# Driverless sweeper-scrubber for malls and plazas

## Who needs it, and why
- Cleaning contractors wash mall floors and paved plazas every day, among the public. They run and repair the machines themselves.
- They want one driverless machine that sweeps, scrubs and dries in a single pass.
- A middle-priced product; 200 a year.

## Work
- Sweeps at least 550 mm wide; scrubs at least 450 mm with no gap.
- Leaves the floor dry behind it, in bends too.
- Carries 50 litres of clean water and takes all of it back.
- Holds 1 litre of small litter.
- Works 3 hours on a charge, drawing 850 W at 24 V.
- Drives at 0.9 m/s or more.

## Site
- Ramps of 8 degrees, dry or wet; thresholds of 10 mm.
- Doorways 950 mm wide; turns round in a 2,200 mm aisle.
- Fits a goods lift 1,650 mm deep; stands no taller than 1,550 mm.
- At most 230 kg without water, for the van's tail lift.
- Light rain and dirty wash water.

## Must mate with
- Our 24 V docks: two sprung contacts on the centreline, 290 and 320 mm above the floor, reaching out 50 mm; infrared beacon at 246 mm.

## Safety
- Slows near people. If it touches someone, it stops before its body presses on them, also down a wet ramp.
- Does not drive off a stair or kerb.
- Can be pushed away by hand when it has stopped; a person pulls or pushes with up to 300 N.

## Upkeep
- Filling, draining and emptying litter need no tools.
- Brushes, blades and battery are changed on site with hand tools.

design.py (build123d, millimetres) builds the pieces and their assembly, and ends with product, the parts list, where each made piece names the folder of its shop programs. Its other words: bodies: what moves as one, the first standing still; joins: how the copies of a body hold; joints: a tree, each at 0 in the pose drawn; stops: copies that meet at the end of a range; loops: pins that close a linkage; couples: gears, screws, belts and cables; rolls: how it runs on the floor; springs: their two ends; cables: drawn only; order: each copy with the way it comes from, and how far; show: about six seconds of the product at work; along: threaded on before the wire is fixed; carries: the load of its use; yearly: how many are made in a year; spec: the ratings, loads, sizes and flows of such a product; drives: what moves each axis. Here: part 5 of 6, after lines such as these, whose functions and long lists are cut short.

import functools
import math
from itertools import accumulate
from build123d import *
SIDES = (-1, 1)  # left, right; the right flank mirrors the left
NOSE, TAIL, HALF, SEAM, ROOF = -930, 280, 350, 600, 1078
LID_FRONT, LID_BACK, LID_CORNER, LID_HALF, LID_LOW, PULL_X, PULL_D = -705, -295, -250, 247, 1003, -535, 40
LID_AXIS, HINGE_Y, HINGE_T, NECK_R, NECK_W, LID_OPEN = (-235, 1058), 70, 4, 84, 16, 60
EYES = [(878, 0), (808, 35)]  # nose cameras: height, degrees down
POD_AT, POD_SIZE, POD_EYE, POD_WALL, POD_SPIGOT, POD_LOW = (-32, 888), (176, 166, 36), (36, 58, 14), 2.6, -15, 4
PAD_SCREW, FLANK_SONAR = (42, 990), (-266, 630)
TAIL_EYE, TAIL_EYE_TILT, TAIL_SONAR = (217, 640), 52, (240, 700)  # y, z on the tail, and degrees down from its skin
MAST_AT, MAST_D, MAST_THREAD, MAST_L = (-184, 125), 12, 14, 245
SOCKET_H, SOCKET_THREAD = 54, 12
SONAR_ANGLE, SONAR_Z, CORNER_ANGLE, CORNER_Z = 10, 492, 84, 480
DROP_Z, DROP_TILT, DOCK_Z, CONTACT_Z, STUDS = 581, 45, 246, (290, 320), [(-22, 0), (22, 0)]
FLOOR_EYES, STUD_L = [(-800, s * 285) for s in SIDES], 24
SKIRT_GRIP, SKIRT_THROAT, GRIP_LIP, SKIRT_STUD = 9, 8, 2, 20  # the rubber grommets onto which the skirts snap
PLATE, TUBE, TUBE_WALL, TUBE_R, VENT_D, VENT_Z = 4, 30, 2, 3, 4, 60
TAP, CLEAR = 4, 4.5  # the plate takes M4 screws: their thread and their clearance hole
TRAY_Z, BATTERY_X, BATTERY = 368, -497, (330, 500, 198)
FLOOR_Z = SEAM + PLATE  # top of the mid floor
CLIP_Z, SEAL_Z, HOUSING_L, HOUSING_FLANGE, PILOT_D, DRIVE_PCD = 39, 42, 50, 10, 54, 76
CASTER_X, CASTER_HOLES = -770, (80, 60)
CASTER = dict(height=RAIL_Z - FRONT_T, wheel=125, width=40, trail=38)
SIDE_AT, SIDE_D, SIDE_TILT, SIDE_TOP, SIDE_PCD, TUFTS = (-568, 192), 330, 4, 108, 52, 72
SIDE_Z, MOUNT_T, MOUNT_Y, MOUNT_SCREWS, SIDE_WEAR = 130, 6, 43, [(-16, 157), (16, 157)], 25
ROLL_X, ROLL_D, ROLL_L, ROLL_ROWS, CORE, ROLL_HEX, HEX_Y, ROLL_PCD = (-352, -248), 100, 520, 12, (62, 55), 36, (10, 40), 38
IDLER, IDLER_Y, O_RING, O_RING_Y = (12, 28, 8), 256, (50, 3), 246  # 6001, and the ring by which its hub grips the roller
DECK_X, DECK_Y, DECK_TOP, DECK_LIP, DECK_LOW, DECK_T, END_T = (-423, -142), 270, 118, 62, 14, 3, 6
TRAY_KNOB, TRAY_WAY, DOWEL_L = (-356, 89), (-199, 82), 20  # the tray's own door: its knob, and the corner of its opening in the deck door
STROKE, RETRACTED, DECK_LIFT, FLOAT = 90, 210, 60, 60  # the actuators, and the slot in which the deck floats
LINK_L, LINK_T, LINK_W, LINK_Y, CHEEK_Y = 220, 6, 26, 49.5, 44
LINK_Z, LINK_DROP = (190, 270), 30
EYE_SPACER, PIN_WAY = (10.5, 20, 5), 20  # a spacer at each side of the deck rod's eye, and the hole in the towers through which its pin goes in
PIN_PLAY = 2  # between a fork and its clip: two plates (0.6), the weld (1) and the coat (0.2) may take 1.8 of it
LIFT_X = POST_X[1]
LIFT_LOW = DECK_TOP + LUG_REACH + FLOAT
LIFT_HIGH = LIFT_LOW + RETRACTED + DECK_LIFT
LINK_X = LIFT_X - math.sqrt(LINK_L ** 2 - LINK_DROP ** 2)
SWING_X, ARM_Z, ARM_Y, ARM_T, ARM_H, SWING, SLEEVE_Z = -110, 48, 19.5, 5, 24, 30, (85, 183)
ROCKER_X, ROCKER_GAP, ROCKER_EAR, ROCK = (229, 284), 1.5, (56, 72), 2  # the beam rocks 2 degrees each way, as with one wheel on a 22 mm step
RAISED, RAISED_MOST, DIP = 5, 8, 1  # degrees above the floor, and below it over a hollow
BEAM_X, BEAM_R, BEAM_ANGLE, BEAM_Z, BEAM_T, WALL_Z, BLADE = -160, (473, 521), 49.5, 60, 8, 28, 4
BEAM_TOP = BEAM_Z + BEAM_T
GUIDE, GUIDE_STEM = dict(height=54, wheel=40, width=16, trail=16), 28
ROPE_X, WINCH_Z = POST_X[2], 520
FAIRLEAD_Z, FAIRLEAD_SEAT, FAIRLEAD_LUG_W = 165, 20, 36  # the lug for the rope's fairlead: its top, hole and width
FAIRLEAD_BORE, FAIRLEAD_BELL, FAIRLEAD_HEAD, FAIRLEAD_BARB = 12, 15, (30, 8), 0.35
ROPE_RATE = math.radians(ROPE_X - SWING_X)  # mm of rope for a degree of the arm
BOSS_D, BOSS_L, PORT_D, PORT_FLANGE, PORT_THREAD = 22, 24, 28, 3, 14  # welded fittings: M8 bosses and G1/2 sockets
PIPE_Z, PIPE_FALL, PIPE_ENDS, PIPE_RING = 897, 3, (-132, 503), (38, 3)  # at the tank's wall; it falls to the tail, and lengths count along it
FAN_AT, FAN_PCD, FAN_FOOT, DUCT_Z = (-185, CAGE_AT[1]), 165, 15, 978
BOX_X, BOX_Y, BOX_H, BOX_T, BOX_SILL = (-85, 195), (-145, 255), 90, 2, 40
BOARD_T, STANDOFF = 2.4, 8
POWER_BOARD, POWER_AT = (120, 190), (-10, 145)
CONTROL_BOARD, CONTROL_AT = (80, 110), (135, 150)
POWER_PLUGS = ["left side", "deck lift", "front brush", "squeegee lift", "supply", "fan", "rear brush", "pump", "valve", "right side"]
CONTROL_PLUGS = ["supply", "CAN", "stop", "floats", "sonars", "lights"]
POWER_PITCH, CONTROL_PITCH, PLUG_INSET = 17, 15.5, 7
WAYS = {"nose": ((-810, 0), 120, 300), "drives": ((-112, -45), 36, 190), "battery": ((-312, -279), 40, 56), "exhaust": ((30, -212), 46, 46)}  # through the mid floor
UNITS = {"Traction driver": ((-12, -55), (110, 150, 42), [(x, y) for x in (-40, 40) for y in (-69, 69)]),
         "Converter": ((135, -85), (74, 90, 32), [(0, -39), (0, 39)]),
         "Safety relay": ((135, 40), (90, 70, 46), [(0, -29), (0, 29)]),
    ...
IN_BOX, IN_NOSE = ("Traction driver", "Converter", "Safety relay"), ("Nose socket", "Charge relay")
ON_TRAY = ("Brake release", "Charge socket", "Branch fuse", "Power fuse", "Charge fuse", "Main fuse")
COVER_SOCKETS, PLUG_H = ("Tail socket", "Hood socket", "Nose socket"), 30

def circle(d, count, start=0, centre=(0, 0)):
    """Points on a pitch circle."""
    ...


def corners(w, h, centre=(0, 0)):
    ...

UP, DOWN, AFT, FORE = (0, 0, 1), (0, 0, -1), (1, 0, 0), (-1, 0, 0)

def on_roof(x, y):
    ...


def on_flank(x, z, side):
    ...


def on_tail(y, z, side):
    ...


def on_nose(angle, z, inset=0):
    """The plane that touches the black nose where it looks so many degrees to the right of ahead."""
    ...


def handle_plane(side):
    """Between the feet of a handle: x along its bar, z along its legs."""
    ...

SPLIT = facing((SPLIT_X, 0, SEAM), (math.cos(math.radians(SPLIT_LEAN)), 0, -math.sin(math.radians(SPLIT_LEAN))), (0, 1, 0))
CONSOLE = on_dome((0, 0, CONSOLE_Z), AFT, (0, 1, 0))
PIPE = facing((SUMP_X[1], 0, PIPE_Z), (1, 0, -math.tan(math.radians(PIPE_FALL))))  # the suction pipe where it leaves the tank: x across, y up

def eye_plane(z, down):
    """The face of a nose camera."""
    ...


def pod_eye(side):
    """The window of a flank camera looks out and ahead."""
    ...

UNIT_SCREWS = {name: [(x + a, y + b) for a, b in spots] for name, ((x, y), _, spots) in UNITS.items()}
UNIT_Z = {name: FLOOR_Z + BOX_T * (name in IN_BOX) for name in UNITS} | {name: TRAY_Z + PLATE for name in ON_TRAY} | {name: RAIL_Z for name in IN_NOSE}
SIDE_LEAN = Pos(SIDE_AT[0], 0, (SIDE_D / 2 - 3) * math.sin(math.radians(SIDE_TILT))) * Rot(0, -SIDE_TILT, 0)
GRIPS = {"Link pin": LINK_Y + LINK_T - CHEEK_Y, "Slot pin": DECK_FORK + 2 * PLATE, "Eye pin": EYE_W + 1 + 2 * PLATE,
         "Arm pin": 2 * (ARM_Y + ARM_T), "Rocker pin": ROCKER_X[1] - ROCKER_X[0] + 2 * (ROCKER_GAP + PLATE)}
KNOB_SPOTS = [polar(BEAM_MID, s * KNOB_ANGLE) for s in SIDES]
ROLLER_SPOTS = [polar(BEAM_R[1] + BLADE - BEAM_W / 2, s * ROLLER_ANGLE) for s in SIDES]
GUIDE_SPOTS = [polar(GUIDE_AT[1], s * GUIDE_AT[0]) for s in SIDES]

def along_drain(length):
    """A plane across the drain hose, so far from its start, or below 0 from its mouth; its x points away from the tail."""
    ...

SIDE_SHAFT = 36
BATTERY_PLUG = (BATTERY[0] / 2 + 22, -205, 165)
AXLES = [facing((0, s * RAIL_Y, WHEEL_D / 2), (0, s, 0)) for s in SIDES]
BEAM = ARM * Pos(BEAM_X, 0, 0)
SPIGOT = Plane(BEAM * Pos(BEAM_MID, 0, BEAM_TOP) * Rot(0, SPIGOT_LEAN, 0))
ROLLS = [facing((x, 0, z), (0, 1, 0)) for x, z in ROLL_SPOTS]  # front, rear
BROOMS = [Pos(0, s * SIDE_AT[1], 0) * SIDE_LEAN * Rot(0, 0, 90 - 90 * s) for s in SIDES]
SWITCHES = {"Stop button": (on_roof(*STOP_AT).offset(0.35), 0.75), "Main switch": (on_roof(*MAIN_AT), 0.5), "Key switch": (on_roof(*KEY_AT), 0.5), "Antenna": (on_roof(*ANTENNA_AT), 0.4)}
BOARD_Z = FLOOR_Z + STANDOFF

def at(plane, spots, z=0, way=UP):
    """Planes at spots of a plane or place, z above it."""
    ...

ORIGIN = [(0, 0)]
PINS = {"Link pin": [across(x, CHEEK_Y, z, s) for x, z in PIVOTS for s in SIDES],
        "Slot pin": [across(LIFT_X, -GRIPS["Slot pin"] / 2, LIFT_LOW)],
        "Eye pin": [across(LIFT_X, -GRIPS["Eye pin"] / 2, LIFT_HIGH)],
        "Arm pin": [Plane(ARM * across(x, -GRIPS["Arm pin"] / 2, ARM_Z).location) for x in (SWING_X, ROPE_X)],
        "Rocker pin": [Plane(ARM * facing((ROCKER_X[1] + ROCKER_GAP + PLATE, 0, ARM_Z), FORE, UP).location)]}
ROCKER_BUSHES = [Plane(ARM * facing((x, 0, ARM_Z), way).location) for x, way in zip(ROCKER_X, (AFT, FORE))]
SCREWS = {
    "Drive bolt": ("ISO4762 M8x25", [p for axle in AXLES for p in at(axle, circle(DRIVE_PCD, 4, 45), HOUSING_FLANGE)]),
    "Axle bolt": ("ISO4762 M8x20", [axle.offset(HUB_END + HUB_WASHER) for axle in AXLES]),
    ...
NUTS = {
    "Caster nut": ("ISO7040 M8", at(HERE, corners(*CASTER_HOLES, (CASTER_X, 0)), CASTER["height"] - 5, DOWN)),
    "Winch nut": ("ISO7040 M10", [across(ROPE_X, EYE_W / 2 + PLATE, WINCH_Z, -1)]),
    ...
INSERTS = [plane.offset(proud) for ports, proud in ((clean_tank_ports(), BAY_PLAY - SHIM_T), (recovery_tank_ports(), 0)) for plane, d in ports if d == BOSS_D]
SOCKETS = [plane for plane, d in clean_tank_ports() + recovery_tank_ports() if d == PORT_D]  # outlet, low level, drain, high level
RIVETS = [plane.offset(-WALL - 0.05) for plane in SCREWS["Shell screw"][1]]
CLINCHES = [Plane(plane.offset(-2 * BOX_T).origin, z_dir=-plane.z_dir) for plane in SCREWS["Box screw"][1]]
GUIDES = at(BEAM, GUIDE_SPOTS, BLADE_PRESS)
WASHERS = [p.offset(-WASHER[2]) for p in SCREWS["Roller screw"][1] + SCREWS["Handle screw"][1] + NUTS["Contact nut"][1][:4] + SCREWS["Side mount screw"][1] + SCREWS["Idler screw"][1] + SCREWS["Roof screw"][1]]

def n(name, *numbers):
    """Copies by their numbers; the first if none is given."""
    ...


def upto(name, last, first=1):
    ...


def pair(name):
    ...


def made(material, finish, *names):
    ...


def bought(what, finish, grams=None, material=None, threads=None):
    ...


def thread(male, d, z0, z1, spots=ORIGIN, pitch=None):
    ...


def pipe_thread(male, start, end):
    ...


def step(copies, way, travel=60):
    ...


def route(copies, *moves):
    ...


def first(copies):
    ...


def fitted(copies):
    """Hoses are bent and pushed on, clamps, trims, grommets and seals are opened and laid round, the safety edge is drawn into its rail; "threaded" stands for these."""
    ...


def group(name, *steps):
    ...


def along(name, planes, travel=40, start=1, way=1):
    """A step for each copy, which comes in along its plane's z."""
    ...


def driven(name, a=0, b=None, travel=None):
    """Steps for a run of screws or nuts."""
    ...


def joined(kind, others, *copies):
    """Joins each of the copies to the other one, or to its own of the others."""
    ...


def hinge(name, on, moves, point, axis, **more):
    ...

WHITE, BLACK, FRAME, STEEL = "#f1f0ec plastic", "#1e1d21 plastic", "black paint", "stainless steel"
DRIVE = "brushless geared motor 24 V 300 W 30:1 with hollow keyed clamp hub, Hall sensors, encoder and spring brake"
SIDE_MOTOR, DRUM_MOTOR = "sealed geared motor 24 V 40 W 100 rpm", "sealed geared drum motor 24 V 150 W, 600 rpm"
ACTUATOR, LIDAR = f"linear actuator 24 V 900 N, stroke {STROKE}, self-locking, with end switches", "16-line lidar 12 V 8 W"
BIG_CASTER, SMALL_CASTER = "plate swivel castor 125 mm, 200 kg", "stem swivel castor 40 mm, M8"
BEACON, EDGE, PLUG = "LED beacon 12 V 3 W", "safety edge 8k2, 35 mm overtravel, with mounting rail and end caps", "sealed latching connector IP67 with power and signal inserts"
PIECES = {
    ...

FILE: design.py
    **made("stainless steel 303", STEEL, "Axle", "Wheel hub", "Bearing spacer", "Link pin", "Slot pin", "Eye pin", "Arm pin", "Rocker pin", "Swing pin", "Roller sleeve", "Idler pin"),
    **made("aluminium 6061-T6", "aluminium", "Axle housing"), **made("aluminium 5052-H32", "aluminium", "Electronics box", "Box lid"),
    **made("PA6-GF30", "#eeebe2 plastic", "Wheel rim"), **made("rubber NR", "#57544f rubber", "Tyre"),
    **made("acetal (POM)", "#e8633a plastic", "End roller"), **made("acetal (POM)", "black plastic", "Idler hub"),
    **made("rubber NR", "#a8382c rubber", "Front blade", "Rear blade"), **made("rubber EPDM", "black rubber", "Deck flap"),
    **made("foam", "black rubber", "Tank gasket"), **made("FR4", "green plastic", "Power board", "Control board"),
    **{name: {"bought": standard} for name, (standard, _) in {**SCREWS, **NUTS}.items()},
    **{name: {"bought": f"{SCREWS[name][0]} A2", "finish": STEEL} for name in ("Sump bolt", "Tank bolt", "Blade screw", "Roller screw", "Flap screw", "Side brush screw",
                                                                               "Side motor screw", "Side mount screw", "Roller motor screw", "Idler screw", "Coupling screw")},
    **{name: {"bought": standard} for name, standard in (
        ("Bearing outer ring", "BEARING 6204 2RS"), ("Bearing inner ring", "BEARING 6204 2RS"), ("Idler outer ring", "BEARING 6001 2RS"), ("Idler inner ring", "BEARING 6001 2RS"),
        ("Hatch magnet", "MAGNET 20x5"), ("Door dowel", f"ISO2338 6x{DOWEL_L}"), ("Lid insert", "INSERT M4x5"), ("Gland insert", "INSERT M4x8"), ("Roof insert", "INSERT M6x8"), ("Sensor nut", "ISO4035 M12x1"),
        ("Lidar dowel", "ISO2338 4x10"), ("Pin clip", "DIN6799 8"), ("Standoff", "STANDOFF M3x8"), ("Box nut", "CLINCH M4"), ("Skirt stud", f"STUD M4x{SKIRT_STUD}"), ("Antenna nut", "ISO4035 M12x1"),
        ("Wave washer", "DIN137 M6"))},
    **{name: bought(f"ORING {bore}x{cord}", "black rubber", material="rubber EPDM") for name, (bore, cord) in (("Hub O-ring", O_RING), ("Gland O-ring", O_RING), ("Pipe O-ring", PIPE_RING))},
    "Deck spring": bought("stainless extension spring 2 x 20, free length 186, 0.33 N/mm, initial tension 8 N, with hooks", STEEL, 110, "stainless spring steel 301"),
    "Skirt grommet": bought("rubber grommet with steel sleeve, M4, for 4 mm plate", "black rubber", 2, "rubber EPDM"),
    "Drive motor": bought(DRIVE, "dark grey paint", 5100, threads=thread(False, 8, -4, -20, circle(DRIVE_PCD, 4, 45))),
    "Drive output": bought(DRIVE, "steel", 230),
    "Circlip": {**bought("circlip DIN 472 47x1.75", "blackened steel", 7, "spring steel"), "flexible": True},
    "Shaft seal": bought("lip seal 30x47x7 NBR", "black rubber", 14, "rubber NBR"),
    "Axle key": bought("parallel key DIN 6885 A 6x6x28", "steel", 8, "steel C45"),
    "Axle washer": bought("heavy washer DIN 6340 8.4", "blackened steel", 11), "Tank washer": bought("washer ISO 7094 8 A2", STEEL, 13), "Wide washer": bought("washer ISO 7093 6 A2", STEEL, 3),
    "Swing washer": bought("washer ISO 7094 8 A2", STEEL, 13), "Friction washer": bought("fibre friction washer 6.4x24x1.6", "#7a3b2a plastic", 1),
    "Rivet nut": bought("flat head rivet nut M4", "zinc steel", 1.5, "mild steel S235", thread(False, TAP, 0, -11)),
    "Skirt nut": bought("flange lock nut M4 A2", STEEL, 1.3, threads=thread(False, TAP, 0, 5.7)), "Hub cap": bought("ribbed plug 60 mm", "#8a8c88 rubber", 12, "rubber EPDM"),
    "Caster plate": bought(BIG_CASTER, "zinc steel", 380), "Caster fork": bought(BIG_CASTER, "zinc steel", 750), "Caster wheel": bought(BIG_CASTER, "grey rubber", 700),
    "Guide stem": bought(SMALL_CASTER, "zinc steel", 15, threads=thread(True, 8, GUIDE["height"] + GUIDE_STEM, GUIDE["height"])),
    "Guide fork": bought(SMALL_CASTER, "zinc steel", 55), "Guide wheel": bought(SMALL_CASTER, "#cfcabb plastic", 22),
    "Guide knob": bought("star knob 50, M8 female", "#d8452e plastic", 30, "PA6", thread(False, 8, 0, 20)),
    "Tray knob": bought("star knob 32, M6x10", "black plastic", 14, "PA6", thread(True, 6, 0, -10)),
    "Squeegee knob": bought("flat star knob 50, M8x12", "black plastic", 25, "PA6", thread(True, 8, 0, -12)),
    "Door knob": bought("star knob 50, M8x12", "black plastic", 35, "PA6", thread(True, 8, 0, -12)),
    "Lid knob": bought("star knob 50, M8x30", "black plastic", 42, "PA6", thread(True, 8, 0, -30)),
    "Side motor": bought(SIDE_MOTOR, "zinc steel", 1400, threads=thread(False, 5, 0, 10, circle(SIDE_PCD, 4, 45))),
    "Side shaft": bought(SIDE_MOTOR, "steel", 55, threads=thread(False, 6, -SIDE_SHAFT, 14 - SIDE_SHAFT)),
    "Side brush": bought("side brush 330 mm, nylon bristle", "#17161a plastic", 480, "PA6"),
    "Roller motor": bought(DRUM_MOTOR, STEEL, 1500, threads=thread(False, 5, DECK_Y, DECK_Y - 7, circle(ROLL_PCD, 4, 45))), "Roller drum": bought(DRUM_MOTOR, "aluminium", 450),
    "Roller brush": bought("roller brush 100 x 520 mm, polypropylene bristle", "#2b2b2e plastic", 750, "PP"),
    "Nozzle": bought("flat fan nozzle 120 degrees, M10x1, for 8 mm hose", "brass", 16, threads=thread(True, 10, 0, -12, pitch=1)),
    "Eye spacer": bought("nylon spacer {}x{}x{}".format(*EYE_SPACER), "black plastic", 1, "PA6"),
    "Pivot bush": bought("flanged polymer bush 10x12x6", "#c9b46a plastic", 1, "acetal (POM)"),
    "Swing bush": bought("flanged polymer bush 20x23x21.5", "#c9b46a plastic", 4, "acetal (POM)"),
    "Fairlead": bought(f"snap-in fairlead bush {FAIRLEAD_BORE} mm with bell mouth, for a {FAIRLEAD_SEAT} mm hole", "black plastic", 7, "acetal (POM)"),
    "Actuator": bought(ACTUATOR, "aluminium", 850), "Actuator rod": bought(ACTUATOR, "chrome", 130),
    "Swing buffer": bought("rubber buffer pad 26x20x6", "black rubber", 4, "rubber EPDM"),
    "Fan mount": bought("rubber mount 20x15, M6 male and female", "black rubber", 15, "rubber NR", thread(True, 6, 0, -12) + thread(False, 6, FAN_FOOT, FAN_FOOT - 8)),
    "Tank insert": bought("spin-weld blind boss with a brass M8 thread", "black plastic", 18, "HDPE", thread(False, 8, 0, 3 - BOSS_L)),
    "Tank socket": bought("spin-weld socket G1/2", "black plastic", 6, "HDPE", pipe_thread(False, (0, 0, PORT_FLANGE), (0, 0, -12))),
    "Drain plug": bought("wing plug G1/2 with sealing ring", "black plastic", 12, "PP", pipe_thread(True, (0, 0, 0), (0, 0, -PORT_THREAD))),
    "Filler neck": bought("spin-weld filler elbow 48 mm", "black plastic", 70, "HDPE", thread(True, 48, 54, 40, [(42, 0)], 3)),
    "Filler cap": bought("vented filler cap 48 mm", "blue plastic", 20, "PP", thread(False, 48, -14, 0, pitch=3)),
    "Float switch": bought("float switch 12 V, G1/2 with sealing ring", "white plastic", 20, "PP", pipe_thread(True, (0, 0, 0), (0, 0, -PORT_THREAD))),
    "Strainer": bought("ball valve with bowl strainer, G1/2 union with sealing ring", "#3a66a8 plastic", 140, "PP", pipe_thread(True, (0, 0, 0), (PORT_THREAD, 0, 0))),
    "Hose clamp": {**bought("ear clamp 17 mm A2", STEEL, 2), "flexible": True}, "Drain clamp": {**bought("ear clamp 38 mm A2", STEEL, 6), "flexible": True},
    **{f"{name.title()} trim": bought(f"rubber edge trim, {2 * (w + h)} long", "black rubber", round(0.06 * (w + h)), "rubber EPDM") for name, (_, w, h) in WAYS.items()},
    "Rail grommet": bought("cable grommet for a 30 mm hole", "black rubber", 3, "rubber EPDM"), "Brake grommet": bought("cable grommet for a 10 mm hole", "black rubber", 1, "rubber EPDM"),
    "Edge grommet": bought("cable grommet for a 10 mm hole", "black rubber", 1, "rubber EPDM"),
    "Box trim": bought("rubber edge trim for 2 mm sheet", "black rubber", 15, "rubber EPDM"), "Arch trim": bought("rubber edge trim for 4 mm plate", "black rubber", 15, "rubber EPDM"),
    "Seam seal": bought("rubber T strip for a 2 mm gap, cut to length", "#d9d8d3 rubber", 35, "rubber EPDM"), "Lid seal": bought("hollow rubber seal 19 x 3, cut to length", "grey rubber", 35, "rubber EPDM"),
    "Turret seal": bought("rubber edge seal for 2.5 mm sheet, cut to length", "#d9d8d3 rubber", 10, "rubber EPDM"),
    "Tank shim": bought("slotted shim pack M8, 1 mm leaves as needed", STEEL, 38), "Pipe clip": bought("pipe clip 32 mm", "black plastic", 10, "PP"),
    "Hose cuff": bought("vacuum hose cuff 38 mm", "black rubber", 28, "rubber EPDM"),
    "Pump": bought("diaphragm pump 24 V 40 W, 4 l/min", "dark grey paint", 900), "Solenoid valve": bought("solenoid valve 24 V 8 W, normally shut", "black plastic", 260),
    "Feed hose": bought("water hose for 12 mm spigots", "#9fc4d8 rubber", 25, "rubber EPDM"), "Pressure hose": bought("water hose for 12 mm spigots, straight", "#9fc4d8 rubber", 13, "rubber EPDM"),
    "Fan hose": bought("vacuum hose 38 mm with cuffs", "black rubber", 110, "rubber EPDM"), "Drain hose": bought("corrugated drain hose 32 mm with cuffs", "black rubber", 240, "rubber EPDM"),
    "Drain cap": bought("drain hose cap 42 mm", "black rubber", 20, "rubber EPDM"),
    "Suction elbow": bought("PVC elbow 38 mm, 87 degrees, socket and spigot", "black plastic", 65, "PVC"),
    "Debris basket": bought("slotted stainless debris basket 196x100 with key", STEEL, 520), "Float cage": bought("float cage with ball, screen and 38 mm elbow", "white plastic", 160, "HDPE"),
    "Vacuum fan": bought("two-stage bypass vacuum motor 24 V 350 W, 13 kPa", "zinc steel", 2400), "Muffler": bought("foam-lined rubber muffler 44 mm", "black rubber", 160, "rubber EPDM"),
    "Battery": bought("LiFePO4 battery 24 V 120 Ah with protection board, thermistor and plug", "#2f5f9e paint", 30000),
    "Traction driver": bought("dual brushless driver 24 V 2 x 30 A, CAN, with brake outputs and two-channel torque off", "aluminium", 750), "Converter": bought("converter 24 V to 12 V 120 W with enable input", "aluminium", 320),
    "Safety relay": bought("two-channel safety controller 24 V with 8k2, reset and encoder inputs", "yellow plastic", 220), "Computer": bought("fanless navigation computer 12 V 40 W", "dark grey paint", 1700),
    "Contactor": bought("sealed contactor 24 V 100 A with mirror contact", "black plastic", 430), "Main fuse": bought("fuse holder with 80 A fuse", "black plastic", 90),
    "Branch fuse": bought("fuse holder with 10 A fuse", "black plastic", 40), "Power fuse": bought("fuse holder with 40 A fuse", "black plastic", 45),
    "Charge fuse": bought("fuse holder with 50 A fuse", "black plastic", 45), "Precharge resistor": bought("resistor 22 ohm 50 W", "aluminium", 40),
    "Minus bar": bought("covered busbar 150 A with five terminals", "black plastic", 120),
    "Charge relay": bought("sealed two-pole charging relay 24 V 40 A, worked by the dock's current", "black plastic", 260), "Charge socket": bought("charging socket 24 V 50 A with cap and interlock switch", "red plastic", 70),
    "Brake release": bought("over-centre hand lever for two Bowden cables, with switch", "red plastic", 320),
    "Cover socket": bought(PLUG + ", socket", "grey plastic", 110), "Cover plug": bought(PLUG + ", plug", "black plastic", 100),
    "Lidar": bought(LIDAR, "aluminium", 780, threads=thread(False, 6, 0, 9)), "Lidar window": bought(LIDAR, "#0b1030 plastic", 50),
    "Mast collar": bought("rubber rain collar 12 mm", "white rubber", 6, "rubber EPDM"),
    "Beacon foot": bought(BEACON, "aluminium", 70, threads=thread(False, MAST_D, 0, MAST_THREAD)), "Beacon body": bought(BEACON, "black plastic", 110), "Beacon lens": bought(BEACON, "#b01e2a plastic", 60),
    "Pod camera": bought("USB camera 5 V 1 W, sealed, wide angle", "black plastic", 40), "Nose camera": bought("USB camera 5 V 1 W, 26 mm cube", "black plastic", 25),
    "Depth camera": bought("stereo depth camera 5 V 3 W", "#101014 plastic", 75, threads=thread(False, 3, 0, 6, [(-22.5, 0), (22.5, 0)])),
    "Flank sonar": bought("surface-mounted ultrasonic sensor 12 V, 38 mm", "white plastic", 18), "Nose sonar": bought("twin ultrasonic sensor 12 V, 28 mm bezel", "#2c2b30 plastic", 12),
    "Tail sonar": bought("surface-mounted ultrasonic sensor 12 V, 38 mm", "white plastic", 18),
    "Tail camera": bought("time-of-flight depth camera 5 V 2 W, sealed, 100 x 75 degrees", "black plastic", 35),
    "Corner sonar": bought("twin ultrasonic sensor 12 V", "#55555c plastic", 22), "Drop sensor": bought("time-of-flight drop sensor 12 V, 45 degree window", "aluminium", 12),
    "Floor sensor": bought("time-of-flight drop sensor 12 V, M12", "black plastic", 20, threads=thread(True, 12, 0, -30, pitch=1)), "Contact lug": bought("ring terminal M6 for 6 mm2", "copper", 4, "copper"),
    "Dock sensor": bought("infrared dock receiver 12 V", "aluminium", 3), "Touch screen": bought("touch screen 7 inch 12 V 5 W", "#0d1016 plastic", 320),
    "Charging contact": bought("charging contact 40 A with two M6 studs", "#6e4a3c copper", 60, threads=thread(True, 6, -STUD_L, 0, STUDS)),
    "Light tape": bought("white LED tape 12 V 8 W", "white plastic", 35),
    "Safety edge": bought(EDGE, "black rubber", 680, "rubber EPDM"), "Edge rail": bought(EDGE, "aluminium", 160), "Edge cap": bought(EDGE, "black rubber", 35, "rubber EPDM"),
    "Stop button": bought("emergency stop button 22 mm, two contacts", "#c0281e plastic", 55, threads=thread(True, 22, 0, -14, pitch=1)),
    "Main switch": bought("battery isolator switch 24 V 100 A with red key", "#d8452e plastic", 110, threads=thread(True, 22, 0, -14, pitch=1)),
    "Key switch": bought("key switch 19 mm 24 V: off, on, and a sprung reset", "black plastic", 45, threads=thread(True, 19, 0, -14, pitch=1)),
    "Antenna": bought("4G and Wi-Fi antenna, M12 stud", "#9a9a9c plastic", 50, threads=thread(True, 12, 0, -16, pitch=1)),
    "Switch nut": bought("panel nut M22x1", "zinc steel", 9, threads=thread(False, 22, 0, 5, pitch=1)),
    "Key switch nut": bought("panel nut M19x1", "zinc steel", 5, threads=thread(False, 19, 0, 4, pitch=1)),
}
PIECES["Mast"]["threads"] = thread(True, MAST_D, 0, MAST_THREAD) + thread(True, MAST_D, MAST_L, MAST_L - MAST_THREAD)
PIECES["Beam plate"]["threads"] = thread(False, 8, BEAM_TOP, BEAM_Z, KNOB_SPOTS + GUIDE_SPOTS) + thread(False, 6, BEAM_TOP, BEAM_Z, ROLLER_SPOTS)
PIECES["Mast socket"]["threads"] = thread(False, MAST_D, 0, SOCKET_THREAD)

HANDS, ROLL_NAMES = {1: "left", 2: "right"}, ("front brush", "rear brush")
Y = (0, 1, 0)
ARM_RANGE = [-RAISED - DIP, RAISED_MOST - RAISED]
BODIES = {
    "chassis": n("Front plate"),
    "caster fork": n("Caster fork"), "caster wheel": n("Caster wheel"),
    "deck": [*(c for name in ("Deck plate", "Tray shelf", "Motor plate", "Door frame", "Deck door", "Door knob", "Tray door", "Tray knob", "Litter tray", "Slot pin") for c in n(name)),
             *(c for name in ("Deck tower", "Deck lug", "Eye spacer", "Flap wing", "Flap holder", "Deck flap", "Flap band", "Roller motor", "Nozzle", "Door dowel", "Idler pin", "Idler screw", "Idler inner ring",
                              "Side arm", "Side mount", "Side motor") for c in pair(name)),
             *upto("Flap screw", 6), *upto("Roller motor screw", 8), *upto("Side motor screw", 8), *upto("Side mount screw", 4), *upto("Wide washer", 16, 11),
             *n("Spring lug", 3, 4), *n("Link pin", 3, 4, 7, 8), *n("Pin clip", 3, 4, 7, 8, 9)],
    "lower link": [*pair("Link bar"), *n("Link tube"), *upto("Pivot bush", 4)],
    "upper link": [*n("Link bar", 3, 4), *n("Link tube", 2), *upto("Pivot bush", 8, 5)],
    "deck actuator": n("Actuator"), "deck rod": n("Actuator rod"), "squeegee rod": n("Actuator rod", 2),
    "swing pin": [*n("Swing pin"), *n("Swing washer"), *n("Swing screw"), *n("Arm pin"), *n("Pin clip", 11)],
    "squeegee arm": [*pair("Arm bar"), *pair("Swing buffer"), *n("Arm web"), *n("Rocker cheek"), *n("Rocker yoke"), *upto("Pivot bush", 12, 9), *n("Arm pin", 2), *n("Pin clip", 12)],
    "squeegee": [*(c for name in ("Rocker lug", "Roller sleeve", "Wide washer", "Roller screw", "Guide stem", "Guide knob", "Squeegee knob") for c in pair(name)),
                 *(c for name in ("Swing plate", "Beam plate", "Front wall", "Rear wall", "Spigot", "Hose cuff", "Pickup", "Front blade", "Rear blade", "Front band", "Rear band") for c in n(name)),
                 *upto("Blade screw", 10), *n("Rocker pin"), *n("Pin clip", 13)],
    "roof lid": [*n("Roof lid"), *n("Left gooseneck"), *n("Right gooseneck"), *n("Lid stiffener"), *n("Lid pull"), *upto("Lid insert", 4), *upto("Lid screw", 4)],
}
JOINTS = [
    hinge("caster swivel", "chassis", "caster fork", (CASTER_X, 0, CASTER["height"] - 12), UP),
    hinge("caster wheel", "caster fork", "caster wheel", (CASTER_X + CASTER["trail"], 0, CASTER["wheel"] / 2), Y),
    hinge("actuator pivot", "chassis", "deck actuator", (LIFT_X, 0, LIFT_HIGH), Y),
    {"name": "deck lift", "type": "slide", "on": "deck actuator", "moves": "deck rod", "at": [LIFT_X, 0, LIFT_LOW + 100], "axis": list(UP), "range": [DECK_LIFT - STROKE, DECK_LIFT]},
    hinge("upper link", "chassis", "upper link", (LINK_X, 0, LINK_Z[1]), Y),
    hinge("deck pivot", "upper link", "deck", (LIFT_X, 0, LINK_Z[1] - LINK_DROP), Y),
    hinge("lower link", "chassis", "lower link", (LINK_X, 0, LINK_Z[0]), Y),
    hinge("squeegee swing", "chassis", "swing pin", (SWING_X, 0, sum(SLEEVE_Z) / 2), UP, range=[-SWING, SWING]),
    hinge("squeegee arm", "swing pin", "squeegee arm", (SWING_X, 0, ARM_Z), (0, -1, 0), range=ARM_RANGE),
    hinge("squeegee rock", "squeegee arm", "squeegee", PINS["Rocker pin"][0].offset(GRIPS["Rocker pin"] / 2).origin, ROCKER_BUSHES[0].z_dir, range=[-ROCK, ROCK], holds_by="load"),
    # The range is the part of the stroke with a taut rope. The rest pays out the slack that the swing needs on the floor
    {"name": "squeegee lift", "type": "slide", "on": "chassis", "moves": "squeegee rod", "at": [ROPE_X, 0, WINCH_Z - 140], "axis": list(UP),
     "range": [angle * ROPE_RATE for angle in ARM_RANGE]},
    hinge("roof lid", "chassis", "roof lid", (LID_AXIS[0], 0, LID_AXIS[1]), Y, range=[0, LID_OPEN], holds_by=["Friction washer-1", "Left gooseneck-1"]),
]
# The actuators have no brake: their lead screws lock themselves
DRIVES = [{"joint": "deck lift", "by": ["Actuator-1", "Actuator rod-1"], "rated": 900, "peak": 1100, "speed": 12, "brake": True},
          {"joint": "squeegee lift", "by": ["Actuator-2", "Actuator rod-2"], "rated": 900, "peak": 1100, "speed": 12, "brake": True}]
for (k, hand), side in zip(HANDS.items(), SIDES):
    two, four = ((m * k - m + 1, m * k) for m in (2, 4))
    brush, broom = ROLL_NAMES[k - 1], at(BROOMS[k - 1], ORIGIN, SIDE_Z)[0]
    roller, guide = at(BEAM, [ROLLER_SPOTS[k - 1]], BEAM_TOP + 16)[0], GUIDES[k - 1]
    BODIES |= {
        f"{hand} wheel": [*(c for name in ("Axle", "Drive output", "Bearing spacer", "Wheel hub", "Axle washer", "Axle bolt", "Wheel rim", "Tyre", "Wheel ring", "Hub cap") for c in n(name, k)),
                          *n("Bearing inner ring", *two), *n("Axle key", *two), *upto("Wheel bolt", *four[::-1])],
        f"{hand} side brush": [*n("Side shaft", k), *n("Side brush", k), *n("Side brush screw", k)],
        brush: [c for name in ("Roller drum", "Roller brush", "Idler hub", "Hub O-ring", "Idler outer ring") for c in n(name, k)],
        f"{hand} roller": n("End roller", k), f"{hand} guide fork": n("Guide fork", k), f"{hand} guide wheel": n("Guide wheel", k)}
    JOINTS += [hinge(f"{hand} wheel", "chassis", f"{hand} wheel", AXLES[k - 1].offset(20).origin, Y),
               hinge(f"{hand} side brush", "deck", f"{hand} side brush", broom.origin, broom.z_dir),
               hinge(brush, "deck", brush, ROLLS[k - 1].offset(ROLL_L / 2 - 6).origin, Y),
               hinge(f"{hand} roller", "squeegee", f"{hand} roller", roller.origin, roller.z_dir),
               hinge(f"{hand} guide swivel", "squeegee", f"{hand} guide fork", guide.offset(GUIDE["height"] - 5).origin, guide.z_dir),
               hinge(f"{hand} guide wheel", f"{hand} guide fork", f"{hand} guide wheel", guide.from_local_coords((GUIDE["trail"], 0, GUIDE["wheel"] / 2)), Y)]
    # 300 W at 2,500 rpm is 1.15 N m; through 30:1 at 88% it gives 30 N m at 83 rpm, which is 1.09 m/s. Full, on 8 degrees, a wheel needs 26 N m.
    # The brush motors are named by what they draw: 40 W give 22 W at 100 rpm, 150 W give 100 W at 600 rpm.
    # The deck weighs 24.5 kg and its two springs lift 57 N each, which leaves 6.4 kg on a roller: it needs 0.95 N m at a friction of 0.3, and 1.57 at 0.5.
    DRIVES += [{"joint": f"{hand} wheel", "by": [f"Drive motor-{k}", f"Drive output-{k}"], "rated": 30, "peak": 60, "speed": 500, "brake": True},
               {"joint": f"{hand} side brush", "by": [f"Side motor-{k}", f"Side shaft-{k}"], "rated": 2.1, "peak": 5, "speed": 600},
               {"joint": brush, "by": [f"Roller motor-{k}", f"Roller drum-{k}"], "rated": 1.6, "peak": 3.6, "speed": 3600}]

# Welds in steel are MIG fillets, stitched where they are long; the tanks' fittings are spin welded, the float cage, both pipes and the gutter with hot air. Screws without a lock nut get thread locker.
TRIMS, BULKHEADS = [f"{name.title()} trim-1" for name in WAYS], n("Bulkhead") + n("Rear bulkhead")
JOINS = [
    *joined("weld", n("Front plate"), n("Left rail"), n("Right rail"), pair("Link cheek"), n("Bumper band")),
    *joined("weld", n("Cross plate"), n("Left rail"), n("Right rail"), n("Swing sleeve"), BULKHEADS),
    *joined("weld", n("Swing sleeve"), n("Spine"), pair("Gusset")), *joined("weld", n("Spine"), BULKHEADS), *joined("weld", n("Cross plate"), pair("Gusset")),
    *joined("weld", n("Rear bulkhead"), n("Exhaust pipe"), n("Fairlead lug")), *joined("clamp", n("Rear bulkhead"), n("Arch trim")), *joined("snap", n("Fairlead lug"), n("Fairlead")),
    *joined("weld", n("Left rail"), BULKHEADS), *joined("weld", n("Right rail"), BULKHEADS),
    *joined("weld", n("Left rail"), n("Post", 1, 3, 5)), *joined("weld", n("Right rail"), n("Post", 2, 4, 6)),
    *joined("weld", upto("Post", 6), upto("Post cap", 6)),
    *joined("weld", upto("Cross tube", 4), n("Post", 3, 4, 5, 6, 1, 3, 2, 4)),
    *joined("weld", pair("Cross tube"), upto("Actuator lug", 4)), *joined("weld", n("Cross tube") + n("Deck plate"), upto("Spring lug", 4)),
    *joined("weld", n("Battery tray"), n("Cross tube", 3, 4)), *joined("weld", n("Nose stay"), pair("Post")),
    *joined("weld", n("Deck plate"), pair("Deck tower"), pair("Deck lug"), pair("Side arm"), n("Tray shelf"), n("Motor plate"), n("Door frame")), *joined("weld", n("Tray shelf"), n("Motor plate")),
    *joined("weld", n("Tray door") + n("Motor plate"), pair("Flap wing")), *joined("weld", pair("Flap wing"), pair("Flap holder")),
    *joined("weld", pair("Link tube"), upto("Link bar", 4)), *joined("weld", n("Swing plate"), pair("Rocker lug")),
    *(join for name in ("Arm web", "Rocker cheek", "Rocker yoke") for join in joined("weld", n(name), pair("Arm bar"))),
    *joined("glue", pair("Arm bar"), pair("Swing buffer")),
    *joined("weld", n("Beam plate"), n("Front wall"), n("Rear wall"), n("Spigot"), n("Pickup")),
    *joined("weld", n("Hoop"), n("Lidar post"), pair("Hinge lug"), n("Mast socket")), *joined("weld", n("Lidar post"), n("Lidar plate")), *joined("crimp", n("Hoop"), upto("Rivet nut", len(RIVETS))),
    *joined("press", pair("Axle housing"), upto("Bearing outer ring", 4)), *joined("press", pair("Axle housing"), pair("Shaft seal")),
    *joined("clamp", pair("Axle"), pair("Drive output")),  # the keyed axle slides into the gearbox's own clamp hub
    *joined("overmould", pair("Wheel rim"), pair("Tyre")), *joined("press", pair("Wheel rim"), pair("Hub cap")),
    *joined("press", n("Door frame"), pair("Door dowel")), *joined("press", pair("Idler pin"), pair("Idler inner ring")), *joined("press", pair("Idler hub"), pair("Idler outer ring")),
    *joined("press", pair("Roller brush"), pair("Hub O-ring")), *joined("rests", n("Tray shelf"), n("Litter tray")),
    *joined("press", upto("Link bar", 4), n("Pivot bush", 1, 3, 2, 4, 5, 7, 6, 8)), *joined("press", pair("Arm bar"), n("Pivot bush", 9, 10)),
    *joined("press", n("Rocker cheek") + n("Rocker yoke"), n("Pivot bush", 11, 12)), *joined("press", n("Swing sleeve"), pair("Swing bush")),
    *joined("weld", n("Clean tank"), upto("Tank insert", 4), upto("Tank socket", 3), n("Filler neck")),
    *joined("weld", n("Recovery tank"), upto("Tank insert", 10, 5), n("Tank socket", 4), n("Float cage"), n("Drain pipe"), n("Suction pipe"), n("Gutter")), *joined("weld", n("Gutter"), n("Gutter spout")),
    *joined("rests", n("Recovery tank"), n("Debris basket")), *joined("snap", n("Pipe clip"), n("Drain pipe")),
    *joined("press", n("Feed hose"), n("Strainer"), n("Pump")), *joined("press", n("Pressure hose"), n("Pump"), n("Solenoid valve")),
    *joined("clamp", n("Feed hose") + n("Pressure hose"), upto("Hose clamp", 4)), *joined("clamp", n("Drain hose"), n("Drain clamp")),
    *joined("press", n("Right rail"), n("Rail grommet")), *joined("press", n("Cross plate"), pair("Brake grommet")), *joined("press", n("Bumper band"), n("Edge grommet")),
    *joined("press", n("Mid floor"), TRIMS), *joined("clamp", n("Electronics box"), n("Box trim")), *joined("press", n("Electronics box"), upto("Box nut", 4)),
    *joined("press", n("Fan hose"), n("Float cage"), n("Vacuum fan")), *joined("press", n("Vacuum fan"), n("Muffler")),
    *joined("press", n("Pipe gland"), pair("Gland insert")), *joined("glue", n("Pipe coupling"), n("Suction elbow")), *joined("press", n("Drain hose"), n("Drain pipe"), n("Drain cap")),
    *joined("press", n("Spigot") + n("Suction elbow") + n("Exhaust pipe"), upto("Hose cuff", 3)), *joined("press", upto("Cover socket", 3), upto("Cover plug", 3)),
    *joined("press", n("Electronics box"), upto("Standoff", 8)), *joined("press", n("Lidar plate"), pair("Lidar dowel")), *joined("press", n("Mast"), n("Mast collar")),
    *joined("glue", n("Roof lid"), n("Lid stiffener"), n("Lid pull")), *joined("press", n("Lid stiffener"), upto("Lid insert", 4)),
    *joined("glue", n("Hood"), n("Lid seal"), n("Seam seal"), n("Left roof post"), n("Right roof post")), *joined("press", n("Left roof post") + n("Right roof post"), pair("Roof insert")),
    *joined("glue", n("Turret"), n("Turret seal")),
    *joined("glue", n("Rear shell"), n("Left pod"), n("Right pod"), n("Left handle pad"), n("Right handle pad"), n("Console"), n("Hose clip"), n("Hose saddle"), n("Vent baffle"), n("Pipe gland"),
            pair("Flank sonar"), pair("Tail sonar"), pair("Tail camera")),
    *joined("glue", n("Left pod") + n("Right pod"), pair("Pod camera")), *joined("glue", n("Console"), n("Touch screen")),
    *joined("glue", n("Hood"), upto("Hood bracket", 4), n("Lid ledge"), n("Turret"), n("Nose panel")), *joined("glue", n("Nose panel"), pair("Nose camera")),
    *joined("glue", n("Nose cover"), pair("Nose bracket"), n("Diffuser"), n("Light tape"), n("Cowl"), pair("Nose sonar"), pair("Corner sonar"), n("Drop sensor"), n("Dock sensor")),
    *joined("press", n("Left rail") + n("Right rail"), upto("Skirt stud", 6)), *joined("snap", upto("Skirt grommet", 6), upto("Skirt bracket", 6)), *joined("glue", n("Safety edge"), pair("Edge cap")),
    *joined("glue", pair("Side skirt"), upto("Skirt bracket", 6)), *joined("glue", pair("Hatch"), upto("Hatch magnet", 8)), *joined("magnet", n("Mid floor"), upto("Hatch magnet", 8)),
]

LEFT, RIGHT = (0, -1, 0), Y
RAISED_UP, SIDE_UP = (at(place, ORIGIN)[0].z_dir for place in (BEAM, SIDE_LEAN))
ON_FLOOR = [name for name in UNITS if UNIT_Z[name] == FLOOR_Z]


def wheel_steps(k):
    """The axle unit is built aside, plugged into its gearmotor, and gets its wheel last."""
    out = AXLES[k - 1].z_dir
    bearing = lambda m: step([*n("Bearing outer ring", m), *n("Bearing inner ring", m)], out)
    return [group(f"axle unit {k}", first(n("Axle housing", k)), bearing(2 * k - 1), step(n("Bearing spacer", k), out), bearing(2 * k), step(n("Circlip", k), out),
                  step(n("Shaft seal", k), out), step(n("Axle", k), -out, 100), step(n("Axle key", 2 * k - 1, 2 * k), AXLES[k - 1].x_dir, 20)),
            step([*n("Drive motor", k), *n("Drive output", k)], DOWN, 200), step([f"@axle unit {k}"], out, 160), *driven("Drive bolt", 4 * k - 4, 4 * k),
            step(n("Wheel hub", k), out), step(n("Axle washer", k), out), *driven("Axle bolt", k - 1, k),
            group(f"wheel {k}", first(n("Wheel rim", k)), step(n("Tyre", k), out)), step([f"@wheel {k}"], out, 80), step(n("Wheel ring", k), out),
            *driven("Wheel bolt", 4 * k - 4, 4 * k), step(n("Hub cap", k), out)]


def pin_steps(name, clip):
    """Each pin, then its clip from the side. The low pins are brought round a corner."""
    corner = {**{pin: [(0, 0, 50)] for pin in upto("Link pin", 4)}, "Slot pin-1": [(0, -CHEEK_Y - PLATE, 0), (-160, 0, 0)]}
    return [s for k, plane in enumerate(PINS[name]) for s in (route(n(name, k + 1), -plane.z_dir * (GRIPS[name] + PIN_PLAY + 5), *corner.get(f"{name}-{k + 1}", [])),
                                                              step(n("Pin clip", clip + k), -plane.x_dir, 18))]


def flap_steps(k, way):
    return [step(n("Deck flap", k), way), step(n("Flap band", k), way), *driven("Flap screw", 3 * k - 3, 3 * k)]


def unit_screws(*names, travel=None):
    owners = [name for name, spots in UNIT_SCREWS.items() if name not in IN_BOX for _ in spots]
    return [s for s, owner in zip(driven("Unit screw", travel=travel), owners) if owner in names]


def switch_steps(name, nut):
    way = SWITCHES[name][0].z_dir
    return [step(n(name), way), step([nut], -way, 45)]


ORDER = [
    group("chassis", first(n("Front plate")), step(n("Left rail") + n("Right rail"), UP), step(n("Cross plate"), AFT, 300), step(BULKHEADS, DOWN, 140), step(n("Swing sleeve"), UP, 120),
          step(n("Spine") + pair("Gusset"), DOWN, 140), step(n("Exhaust pipe") + n("Fairlead lug"), AFT), step(pair("Link cheek"), UP),
          step(n("Bumper band"), DOWN), step(upto("Post", 6), UP, 200), step(upto("Post cap", 6), UP), step(upto("Cross tube", 4), UP, 300), step(upto("Actuator lug", 4) + pair("Spring lug"), AFT, 40),
          step(n("Battery tray"), UP, 260), step(n("Nose stay"), FORE)),
    first(["@chassis"]), step(upto("Skirt stud", 6), UP, 30), step(upto("Skirt grommet", 6), DOWN, 30), step(upto("Skirt nut", 6), DOWN, 30),
    fitted(n("Rail grommet") + pair("Brake grommet") + n("Edge grommet")), step(n("Arch trim") + n("Fairlead"), DOWN),
    *wheel_steps(1), *wheel_steps(2),
    step([*n("Caster plate"), *n("Caster fork"), *n("Caster wheel")], DOWN, 120), *driven("Caster bolt", travel=60),
    *(route(n("Caster nut", k + 1), (0, 0, -16), (0, 3 * y, 0)) for k, (_, y) in enumerate(corners(*CASTER_HOLES))),
    step(pair("Floor sensor"), DOWN), step(pair("Sensor nut"), UP), route(n("Cover socket", 3), (0, 0, 20), (-300, 0, 0)), route(n("Charge relay"), (0, 0, 20), (-300, 0, 0)),
    *unit_screws(*IN_NOSE, travel=60),
    step([c for name in ON_TRAY for c in n(name)], UP, 100), *unit_screws(*ON_TRAY), step(n("Hose cuff", 3), UP),
    step(n("Swing bush"), DOWN), step(n("Swing bush", 2), UP), step(n("Swing pin"), DOWN, 120), step(n("Swing washer"), UP), *driven("Swing screw"),

    group("deck", first(n("Deck plate")), step(n("Tray shelf"), DOWN), step(n("Motor plate"), RIGHT), step(n("Door frame"), LEFT), step([*pair("Deck tower"), *pair("Deck lug"), *pair("Side arm"), *n("Spring lug", 3, 4)], UP),
          step(n("Flap wing", 2), RIGHT), step(n("Flap holder", 2), RIGHT), step(pair("Nozzle"), UP), step(pair("Door dowel"), LEFT, 20),
          *(step([*n("Roller motor", k), *n("Roller drum", k)], LEFT, 560) for k in HANDS), *driven("Roller motor screw"), *flap_steps(2, RIGHT),
          *(s for k, way in ((1, LEFT), (2, RIGHT)) for s in (
              group(f"side drive {k}", first(n("Side mount", k)), step([*n("Side motor", k), *n("Side shaft", k)], SIDE_UP), *driven("Side motor screw", 4 * k - 4, 4 * k)), step([f"@side drive {k}"], way))),
          *along("Wide washer", WASHERS[10:14], 20, 11), *driven("Side mount screw")),
    *(group(f"link {k}", first(n("Link tube", k)), step(n("Link bar", 2 * k - 1), LEFT), step(n("Link bar", 2 * k), RIGHT),
            step(n("Pivot bush", 4 * k - 3, 4 * k - 1), RIGHT, 20), step(n("Pivot bush", 4 * k - 2, 4 * k), LEFT, 20)) for k in HANDS),
    step(["@link 1"], AFT, 60), step(["@link 2"], DOWN, 40), step(["@deck"], DOWN, 260), *pin_steps("Link pin", 1),
    step([*n("Actuator"), *n("Actuator rod")], AFT, 40), step(pair("Eye spacer"), AFT, 40), *pin_steps("Slot pin", 9), *pin_steps("Eye pin", 10),
    step(n("Deck spring"), LEFT, 25), step(n("Deck spring", 2), RIGHT, 25),
    step([*n("Actuator", 2), *n("Actuator rod", 2)], AFT, 120), *driven("Winch bolt"), *driven("Winch nut"),
    group("rocker", first(n("Swing plate")), step(pair("Rocker lug"), -RAISED_UP)),
    group("arm", first(n("Arm web")), step(n("Arm bar"), LEFT), step(n("Arm bar", 2), RIGHT), step(n("Rocker cheek") + n("Rocker yoke"), RAISED_UP), step(n("Pivot bush", 9), RIGHT, 12),
          step(n("Pivot bush", 10), LEFT, 12), *along("Pivot bush", ROCKER_BUSHES, 12, 11, -1), step(n("Swing buffer"), LEFT), step(n("Swing buffer", 2), RIGHT),
          step(["@rocker"], RAISED_UP), *pin_steps("Rocker pin", 13)),
    step(["@arm"], DOWN), *pin_steps("Arm pin", 11),
    step(n("Pump"), UP), step(n("Pressure hose"), LEFT, 30), step(n("Solenoid valve"), LEFT, 30), *driven("Pump screw"),
    group("clean tank", first(n("Clean tank")), *along("Tank insert", INSERTS[:4]), *along("Tank socket", SOCKETS[:3]), step(n("Float switch"), FORE, 100), step(n("Drain plug"), DOWN),
          step(n("Filler neck"), AFT), step(n("Filler cap"), UP, 20)),
    step(["@clean tank"], AFT, 900), step(upto("Tank shim", 4), UP), *along("Tank washer", SCREWS["Tank bolt"][1], 20), *driven("Tank bolt"),
    route(n("Strainer"), (-17, 0, 0), (0, 0, 140), (-110, 0, 0), (0, 0, 360)), fitted(n("Feed hose")), fitted(upto("Hose clamp", 4)),
    group("floor", first(n("Mid floor")), step(upto("Fan mount", 3), UP), *driven("Fan nut"), step(n("Pipe clip"), UP), *driven("Clip screw"), fitted(TRIMS)), step(["@floor"], UP), *driven("Floor bolt"),
    group("box", first(n("Electronics box")), step(upto("Standoff", 8), DOWN, 20), *along("Box nut", CLINCHES, 10), step(n("Box trim"), UP),
          step(n("Power board") + n("Control board"), UP, 100), *driven("Board screw")),
    step(["@box"], UP, 100), step([*(c for name in (*IN_BOX, "Computer", "Precharge resistor", "Minus bar") for c in n(name)), *pair("Contactor"), *pair("Cover socket")], UP, 100),
    *unit_screws(*ON_FLOOR), *driven("Driver screw"), step(n("Box lid"), UP, 24), *driven("Box screw"),
    step(n("Vacuum fan"), UP), *driven("Fan screw"), step(n("Muffler"), LEFT),
    group("recovery tank", first(n("Recovery tank")), *along("Tank insert", INSERTS[4:], start=5), step([*n("Tank socket", 4), *n("Drain pipe")], AFT, 100),
          step(n("Suction pipe"), PIPE.z_dir, 150), step(n("Gutter"), UP), step(n("Gutter spout"), UP),
          step(n("Float switch", 2), AFT, 100), step(n("Float cage") + n("Debris basket"), UP, 170), step(n("Tank gasket"), UP), step(n("Tank lid"), UP), step(pair("Lid knob"), UP)),
    step(["@recovery tank"], UP, 230), *driven("Sump bolt"), fitted(n("Fan hose")),
    group("hoop", first(n("Hoop")), step([*n("Lidar post"), *pair("Hinge lug"), *n("Mast socket")], UP), step(n("Lidar plate"), UP), step(pair("Lidar dowel"), UP), *along("Rivet nut", RIVETS, 14),
          step(n("Lidar") + n("Lidar window"), UP), *driven("Lidar screw", travel=150), step(n("Left gooseneck") + n("Right gooseneck"), FORE, 100), step(upto("Friction washer", 4), UP, 30),
          step(pair("Wave washer"), UP, 30), *driven("Hinge bolt"), *driven("Hinge nut")),
    step(["@hoop"], UP, 450), *driven("Hoop screw"),
    *(route(n("Cover plug", k + 1), (0, 0, 20), (x, 0, 0)) for k, x in enumerate((200, -250, -330))),
    group("hood", first(n("Hood")), step(upto("Hood bracket", 4), DOWN), step(n("Lid seal"), DOWN), step(n("Lid ledge"), DOWN), fitted(n("Seam seal")),
          step(n("Left roof post") + n("Right roof post"), DOWN), step(pair("Roof insert"), DOWN, 20),
          group("nose panel", first(n("Nose panel")), *along("Nose camera", [eye_plane(*eye) for eye in EYES])), step(["@nose panel"], AFT, 80), *switch_steps("Stop button", "Switch nut-1")),
    step(["@hood"], UP, 650), *driven("Hood screw", travel=40), *along("Wide washer", WASHERS[16:], 20, 17), *driven("Roof screw"),
    group("turret", first(n("Turret")), step(n("Turret seal"), DOWN, 90)), step(["@turret"], UP, 160), step(n("Mast"), UP, 80), step(n("Mast collar"), UP, 200),
    step([*n("Beacon foot"), *n("Beacon body"), *n("Beacon lens")], UP),
    group("lid", first(n("Roof lid")), step(n("Lid stiffener"), DOWN), step(upto("Lid insert", 4), DOWN, 20), step(n("Lid pull"), on_roof(PULL_X, 0).z_dir)), step(["@lid"], UP), *driven("Lid screw"),
    group("rear shell", first(n("Rear shell")), *(step(n(f"{hand.title()} pod"), on_flank(*POD_AT, s).z_dir) for hand, s in zip(HANDS.values(), SIDES)),
          *along("Pod camera", [pod_eye(s) for s in SIDES]), *(step(n(f"{hand.title()} handle pad"), -handle_plane(s).z_dir) for hand, s in zip(HANDS.values(), SIDES)),
          *driven("Pad screw"), *along("Handle", [handle_plane(s) for s in SIDES]), *along("Wide washer", WASHERS[2:6], 20, 3), *driven("Handle screw"), step(n("Console"), -CONSOLE.z_dir), step(n("Touch screen"), CONSOLE.z_dir),
          *switch_steps("Main switch", "Switch nut-2"), *switch_steps("Key switch", "Key switch nut-1"), *switch_steps("Antenna", "Antenna nut-1"), step(n("Hose clip") + n("Hose saddle"), AFT), step(n("Vent baffle"), FORE),
          *along("Flank sonar", [on_flank(*FLANK_SONAR, s) for s in SIDES]), *along("Tail sonar", [on_tail(*TAIL_SONAR, s) for s in SIDES]), *along("Tail camera", [on_tail(*TAIL_EYE, s) for s in SIDES]),
          step(n("Pipe gland"), PIPE.z_dir), step(pair("Gland insert"), PIPE.z_dir, 20)),
    step(["@rear shell"], SPLIT.y_dir, 800), *driven("Shell screw"), step(n("Gland O-ring"), PIPE.z_dir),
    group("coupling", first(n("Pipe coupling")), fitted(n("Pipe O-ring")), step(n("Suction elbow"), PIPE.z_dir)),
    step(["@coupling"], PIPE.z_dir, 80), *driven("Coupling screw"), step(n("Hose cuff", 2), DOWN, 35),
    fitted(n("Drain hose")), fitted(n("Drain clamp")), step(n("Drain cap"), along_drain(-0.01).z_dir, 16),
    group("nose", first(n("Nose cover")), step(n("Diffuser"), FORE), step([*pair("Nose bracket"), *n("Light tape")], AFT, 100),
          group("cowl", first(n("Cowl")), step(n("Depth camera"), FORE, 80), *driven("Camera screw")), step(["@cowl"], AFT),
          *along("Nose sonar", [on_nose(s * SONAR_ANGLE, 0) for s in SIDES]), *along("Corner sonar", [on_nose(s * CORNER_ANGLE, 0) for s in SIDES]),
          step([*n("Drop sensor"), *n("Dock sensor"), *pair("Charging contact")], FORE), *along("Wide washer", WASHERS[6:10], 30, 7), *driven("Contact nut", 0, 4),
          step(pair("Contact lug"), AFT, 30), *driven("Contact nut", 4)),
    step(["@nose"], FORE, 300), *driven("Nose screw"), *driven("Stay screw"), step(n("Edge rail"), FORE, 320), *driven("Rail screw"),
    fitted(n("Safety edge")), step(pair("Edge cap"), AFT, 20), *driven("Bumper screw"),
    group("battery", first(n("Battery")), step(n("Battery strap"), UP, 220)), step(["@battery"], RIGHT, 680), *driven("Strap screw"),
    *(s for k, way in ((1, LEFT), (2, RIGHT)) for s in (
        group(f"skirt {k}", first(n("Side skirt", k)), step(upto("Skirt bracket", 3 * k, 3 * k - 2), -Vector(way))), step([f"@skirt {k}"], way),
        group(f"hatch {k}", first(n("Hatch", k)), step(upto("Hatch magnet", 4 * k, 4 * k - 3), -Vector(way))), step([f"@hatch {k}"], way))),
    step(pair("Roller brush"), LEFT, 640),
    group("door", first(n("Deck door")), step(pair("Idler pin"), RIGHT), *along("Wide washer", WASHERS[14:16], 20, 15), *driven("Idler screw"),
          *(step([*n("Idler inner ring", k), *n("Idler outer ring", k)], RIGHT) for k in HANDS), step(pair("Idler hub"), RIGHT), fitted(pair("Hub O-ring"))),
    step(["@door"], LEFT, 140), step(n("Door knob"), LEFT, 14), step(n("Litter tray"), LEFT, 640),
    group("tray door", first(n("Tray door")), step(n("Flap wing"), LEFT), step(n("Flap holder"), LEFT), *flap_steps(1, LEFT)),
    step(["@tray door"], LEFT, 140), step(n("Tray knob"), LEFT, 12), step(pair("Side brush"), -SIDE_UP), *driven("Side brush screw"),
    group("squeegee", first(n("Beam plate")), step(n("Front wall") + n("Rear wall"), -RAISED_UP), step(n("Pickup"), RAISED_UP), step(n("Spigot"), RAISED_UP), step(n("Hose cuff"), SPIGOT.z_dir),
          step(n("Front blade") + n("Rear blade"), -RAISED_UP), step(n("Front band") + n("Rear band"), -RAISED_UP), *driven("Blade screw"),
          *(step(pair(name), RAISED_UP) for name in ("Roller sleeve", "End roller", "Wide washer")), *driven("Roller screw"),
          *(step([*n("Guide stem", k), *n("Guide fork", k), *n("Guide wheel", k)], -RAISED_UP) for k in HANDS), step(pair("Guide knob"), RAISED_UP)),
    step(["@squeegee"], at(BEAM, ORIGIN)[0].x_dir, 250), step(pair("Squeegee knob"), RAISED_UP, 14),
]


# ======== Cables and hoses that flex. Of their plugs only those of the covers are drawn, and none of their ties
def lead(d, *points, finish="black rubber"):
    """Runs through points (x, y, z) of the chassis, or (body, point)."""
    bodies, spots = zip(*((p[0], Vector(p[1])) if isinstance(p, tuple) and len(p) == 2 else ("chassis", Vector(p)) for p in points))
    runs = [(b - a).normalized() for a, b in zip(spots, spots[1:])]
    ways = [runs[0], *((a + b).normalized() for a, b in zip(runs, runs[1:])), runs[-1]]
    return {"d": d, "finish": finish, "through": [[body, list(spot), list(way)] for body, spot, way in zip(bodies, spots, ways)]}


def terminal(name, y=0, rise=30):
    """A lead's end on a unit's terminal strip, and the point above it."""
    (x, middle), (w, _, h), _ = UNITS[name]
    z = UNIT_Z[name] + h
    return [(x + 8 - w / 2, middle + y, z), (x + 2 - w / 2, middle + y, z + rise)]


def plug_spot(plugs, name, pitch, size):
    """Where a plug stands on its board."""
    return PLUG_INSET - size[0] / 2, pitch * (plugs.index(name) - (len(plugs) - 1) / 2)


def power(name):
    """From a terminal of the power board out over the box's front wall."""
    x, y, _ = Vector(POWER_AT) + Vector(plug_spot(POWER_PLUGS, name, POWER_PITCH, POWER_BOARD))
    return [(x, y, BOARD_Z + BOARD_T), (x - 2, y, 642), (BOX_X[0], y, 664)]


def control(name, y_out=None, z=678):
    """From a plug of the control board, and out over the box's front wall at y_out."""
    x, y, _ = Vector(CONTROL_AT) + Vector(plug_spot(CONTROL_PLUGS, name, CONTROL_PITCH, CONTROL_BOARD))
    return [(x, y, BOARD_Z + BOARD_T), (x - 6, y, 655), *([] if y_out is None else [(x - 30, y, z), (x - 55, y, z), (BOX_X[0] + 20, y_out, z), (BOX_X[0] - 10, y_out, z)])]


def down(y):
    """Down through the mid floor, ahead of the box."""
    x = WAYS["drives"][0][0]
    return [(x + 4, y, 640), (x, y, SEAM), (x, y, 520)]


def forward(side, k):
    """Along the recovery tank and down into the nose; k is the place in the loom."""
    y, z = side * (268 + 7 * (k % 3)), 622 + 7 * (k // 3)
    return [(-310, y, z + 20), (-420, y, z), (-660, y, z), (-765, y - side * 110, z + 20), (-800 - 7 * (k // 3), y - side * 160, SEAM)]


def behind(plane, depth, free=25):
    """A lead's way to the back of a part on the skin."""
    return [plane.offset(-depth - free).origin, plane.offset(-depth).origin]


def sonar(angle):
    return behind(on_nose(angle, SONAR_Z), 20) if abs(angle) == SONAR_ANGLE else behind(on_nose(angle, CORNER_Z), 10)


def battery(x, z):
    """Out of the left end of the battery's plug."""
    face, middle, high = BATTERY_PLUG
    return [(BATTERY_X + face - 11 + x, middle - y, TRAY_Z + PLATE + high + z) for y in (32, 52)]


def up_from_tray(k):
    """Up through the mid floor, and aft above the contactors; k is the place in the loom."""
    x, y = WAYS["battery"][0]
    x, y = x - 6 + 12 * (k % 2), y - 16.5 + 11 * (k // 2)
    return [(x, y, SEAM - 15), (x, y, 660), (x + 50, y + 15, 730 - 10 * (k % 2))]


def socket(name, side, k=0):
    """Into the left or right end of a cover's socket; k is the place in the row."""
    (x, y), (_, length, _), _ = UNITS[name]
    return [(x + 8 * k, y + side * (length / 2 + out), UNIT_Z[name] + 19 + up) for out, up in ((25, 4), (-12, 0))]


def plug(name, k):
    """Up out of a cover's plug; k is the place in the row."""
    (x, y), (_, _, h), _ = UNITS[name]
    return [(x, y + 9 * k, UNIT_Z[name] + h + PLUG_H + up) for up in (0, 30)]


def over_box(y, k):
    """Over the electronics box, and into the right end of the tail's socket."""
    return [(-60, y, 715), (150, y + 120, 715), (226, 135 + 6 * k, 680), *socket("Tail socket", 1, k)]


def into_nose(k):
    """Down the right of the nose, and into its socket."""
    return [*forward(1, k), (-790, 150, 420), (-700, 140, 240), *socket("Nose socket", 1, k - 2)]


def into_box(y, z=682):
    return [(BOX_X[0] - 25, y, z + 6), (BOX_X[0] + 12, y, z)]


RED = "#b8281e rubber"
POLES = ("black rubber", RED)
EXHAUST = WAYS["exhaust"][0]
# Rails. Battery: 24 V, 120 Ah. Its plus runs in single red cores. Its minus goes by 16 mm2 to the minus bar, and from there by a black core each to traction driver,
# power board, converter and safety controller. Charging has a red and a black core of its own; every other cable holds both poles of what it feeds. All four fuses stand behind the left hatch:
#   - 80 A, and 16 mm2 through the main switch to
#       two contactors in series (a resistor across the second precharges the drivers), and behind them the traction driver (2 x 30 A peak)
#       and, by a 40 A fuse and 10 mm2, the power board (33 A);
#       a 10 A fuse, and behind it the safety controller (24 V) and the converter: 12 V, 10 A for computer, lidar, screen, control board, sonars and lights.
#       USB gives the cameras 5 V. The key switches the converter, so a parked robot doesn't drain its battery;
#   - 50 A, and 6 mm2 to the charging socket and the charge relay. The dock's own current closes that relay and holds it, so a flat battery
#       charges by either way, and the contacts are dead off the dock. A plug in the socket opens its interlock switch, in series with that of the brake release.
# Traction driver: both wheel motors (14.7 A each) with their brakes, Hall sensors and encoders, one hybrid cable each.
# Power board: switches for the two roller motors (6.3 A each), fan (14.6 A), two side motors and pump (1.7 A each) and valve (0.3 A);
#   bridges for the two actuators (3 A each). The control board commands it by a ribbon, and pulses the pump to give 1 to 2 l/min.
#   It reads each motor's current from a shunt, and cuts a brush that draws half as much again as its rating for a second.
#   So a jam blows no fuse: the board's own fuses go only with a failed switch or a shorted lead.
# Control board: state of the stop circuit, floats, the RS-485 bus of sonars, drop, floor and dock sensors, light tape and beacon; CAN to driver, computer and battery.
# Stop button, safety edge, brake release and charging socket trip the safety controller. It drops both contactors, whose mirror contacts it watches, and takes the driver's torque off:
#   all motors stop, the brakes close, the computer stays on. The key resets it. With only the edge pressed, it allows reverse at a creep, watched by the encoders.
#   Lidar and sonars slow the robot to 0.2 m/s near anything, and it goes down every ramp at a creep. The brakes bite after 90 ms, and on a level floor, wet or dry, it stops within what the tripped edge gives.
#   It reverses only at that creep, and only while the tail's two cameras and two sonars find floor and nothing on it.
# The leads of rear shell, hood and nose each end in one plug, with a loop that lets the cover stand a hand's width off. The flank sonars have their own plugs.
CABLES = [
    lead(9, *battery(0, 6), (-338, -284, 505), *terminal("Main fuse", 14, 50)[::-1], finish=RED),
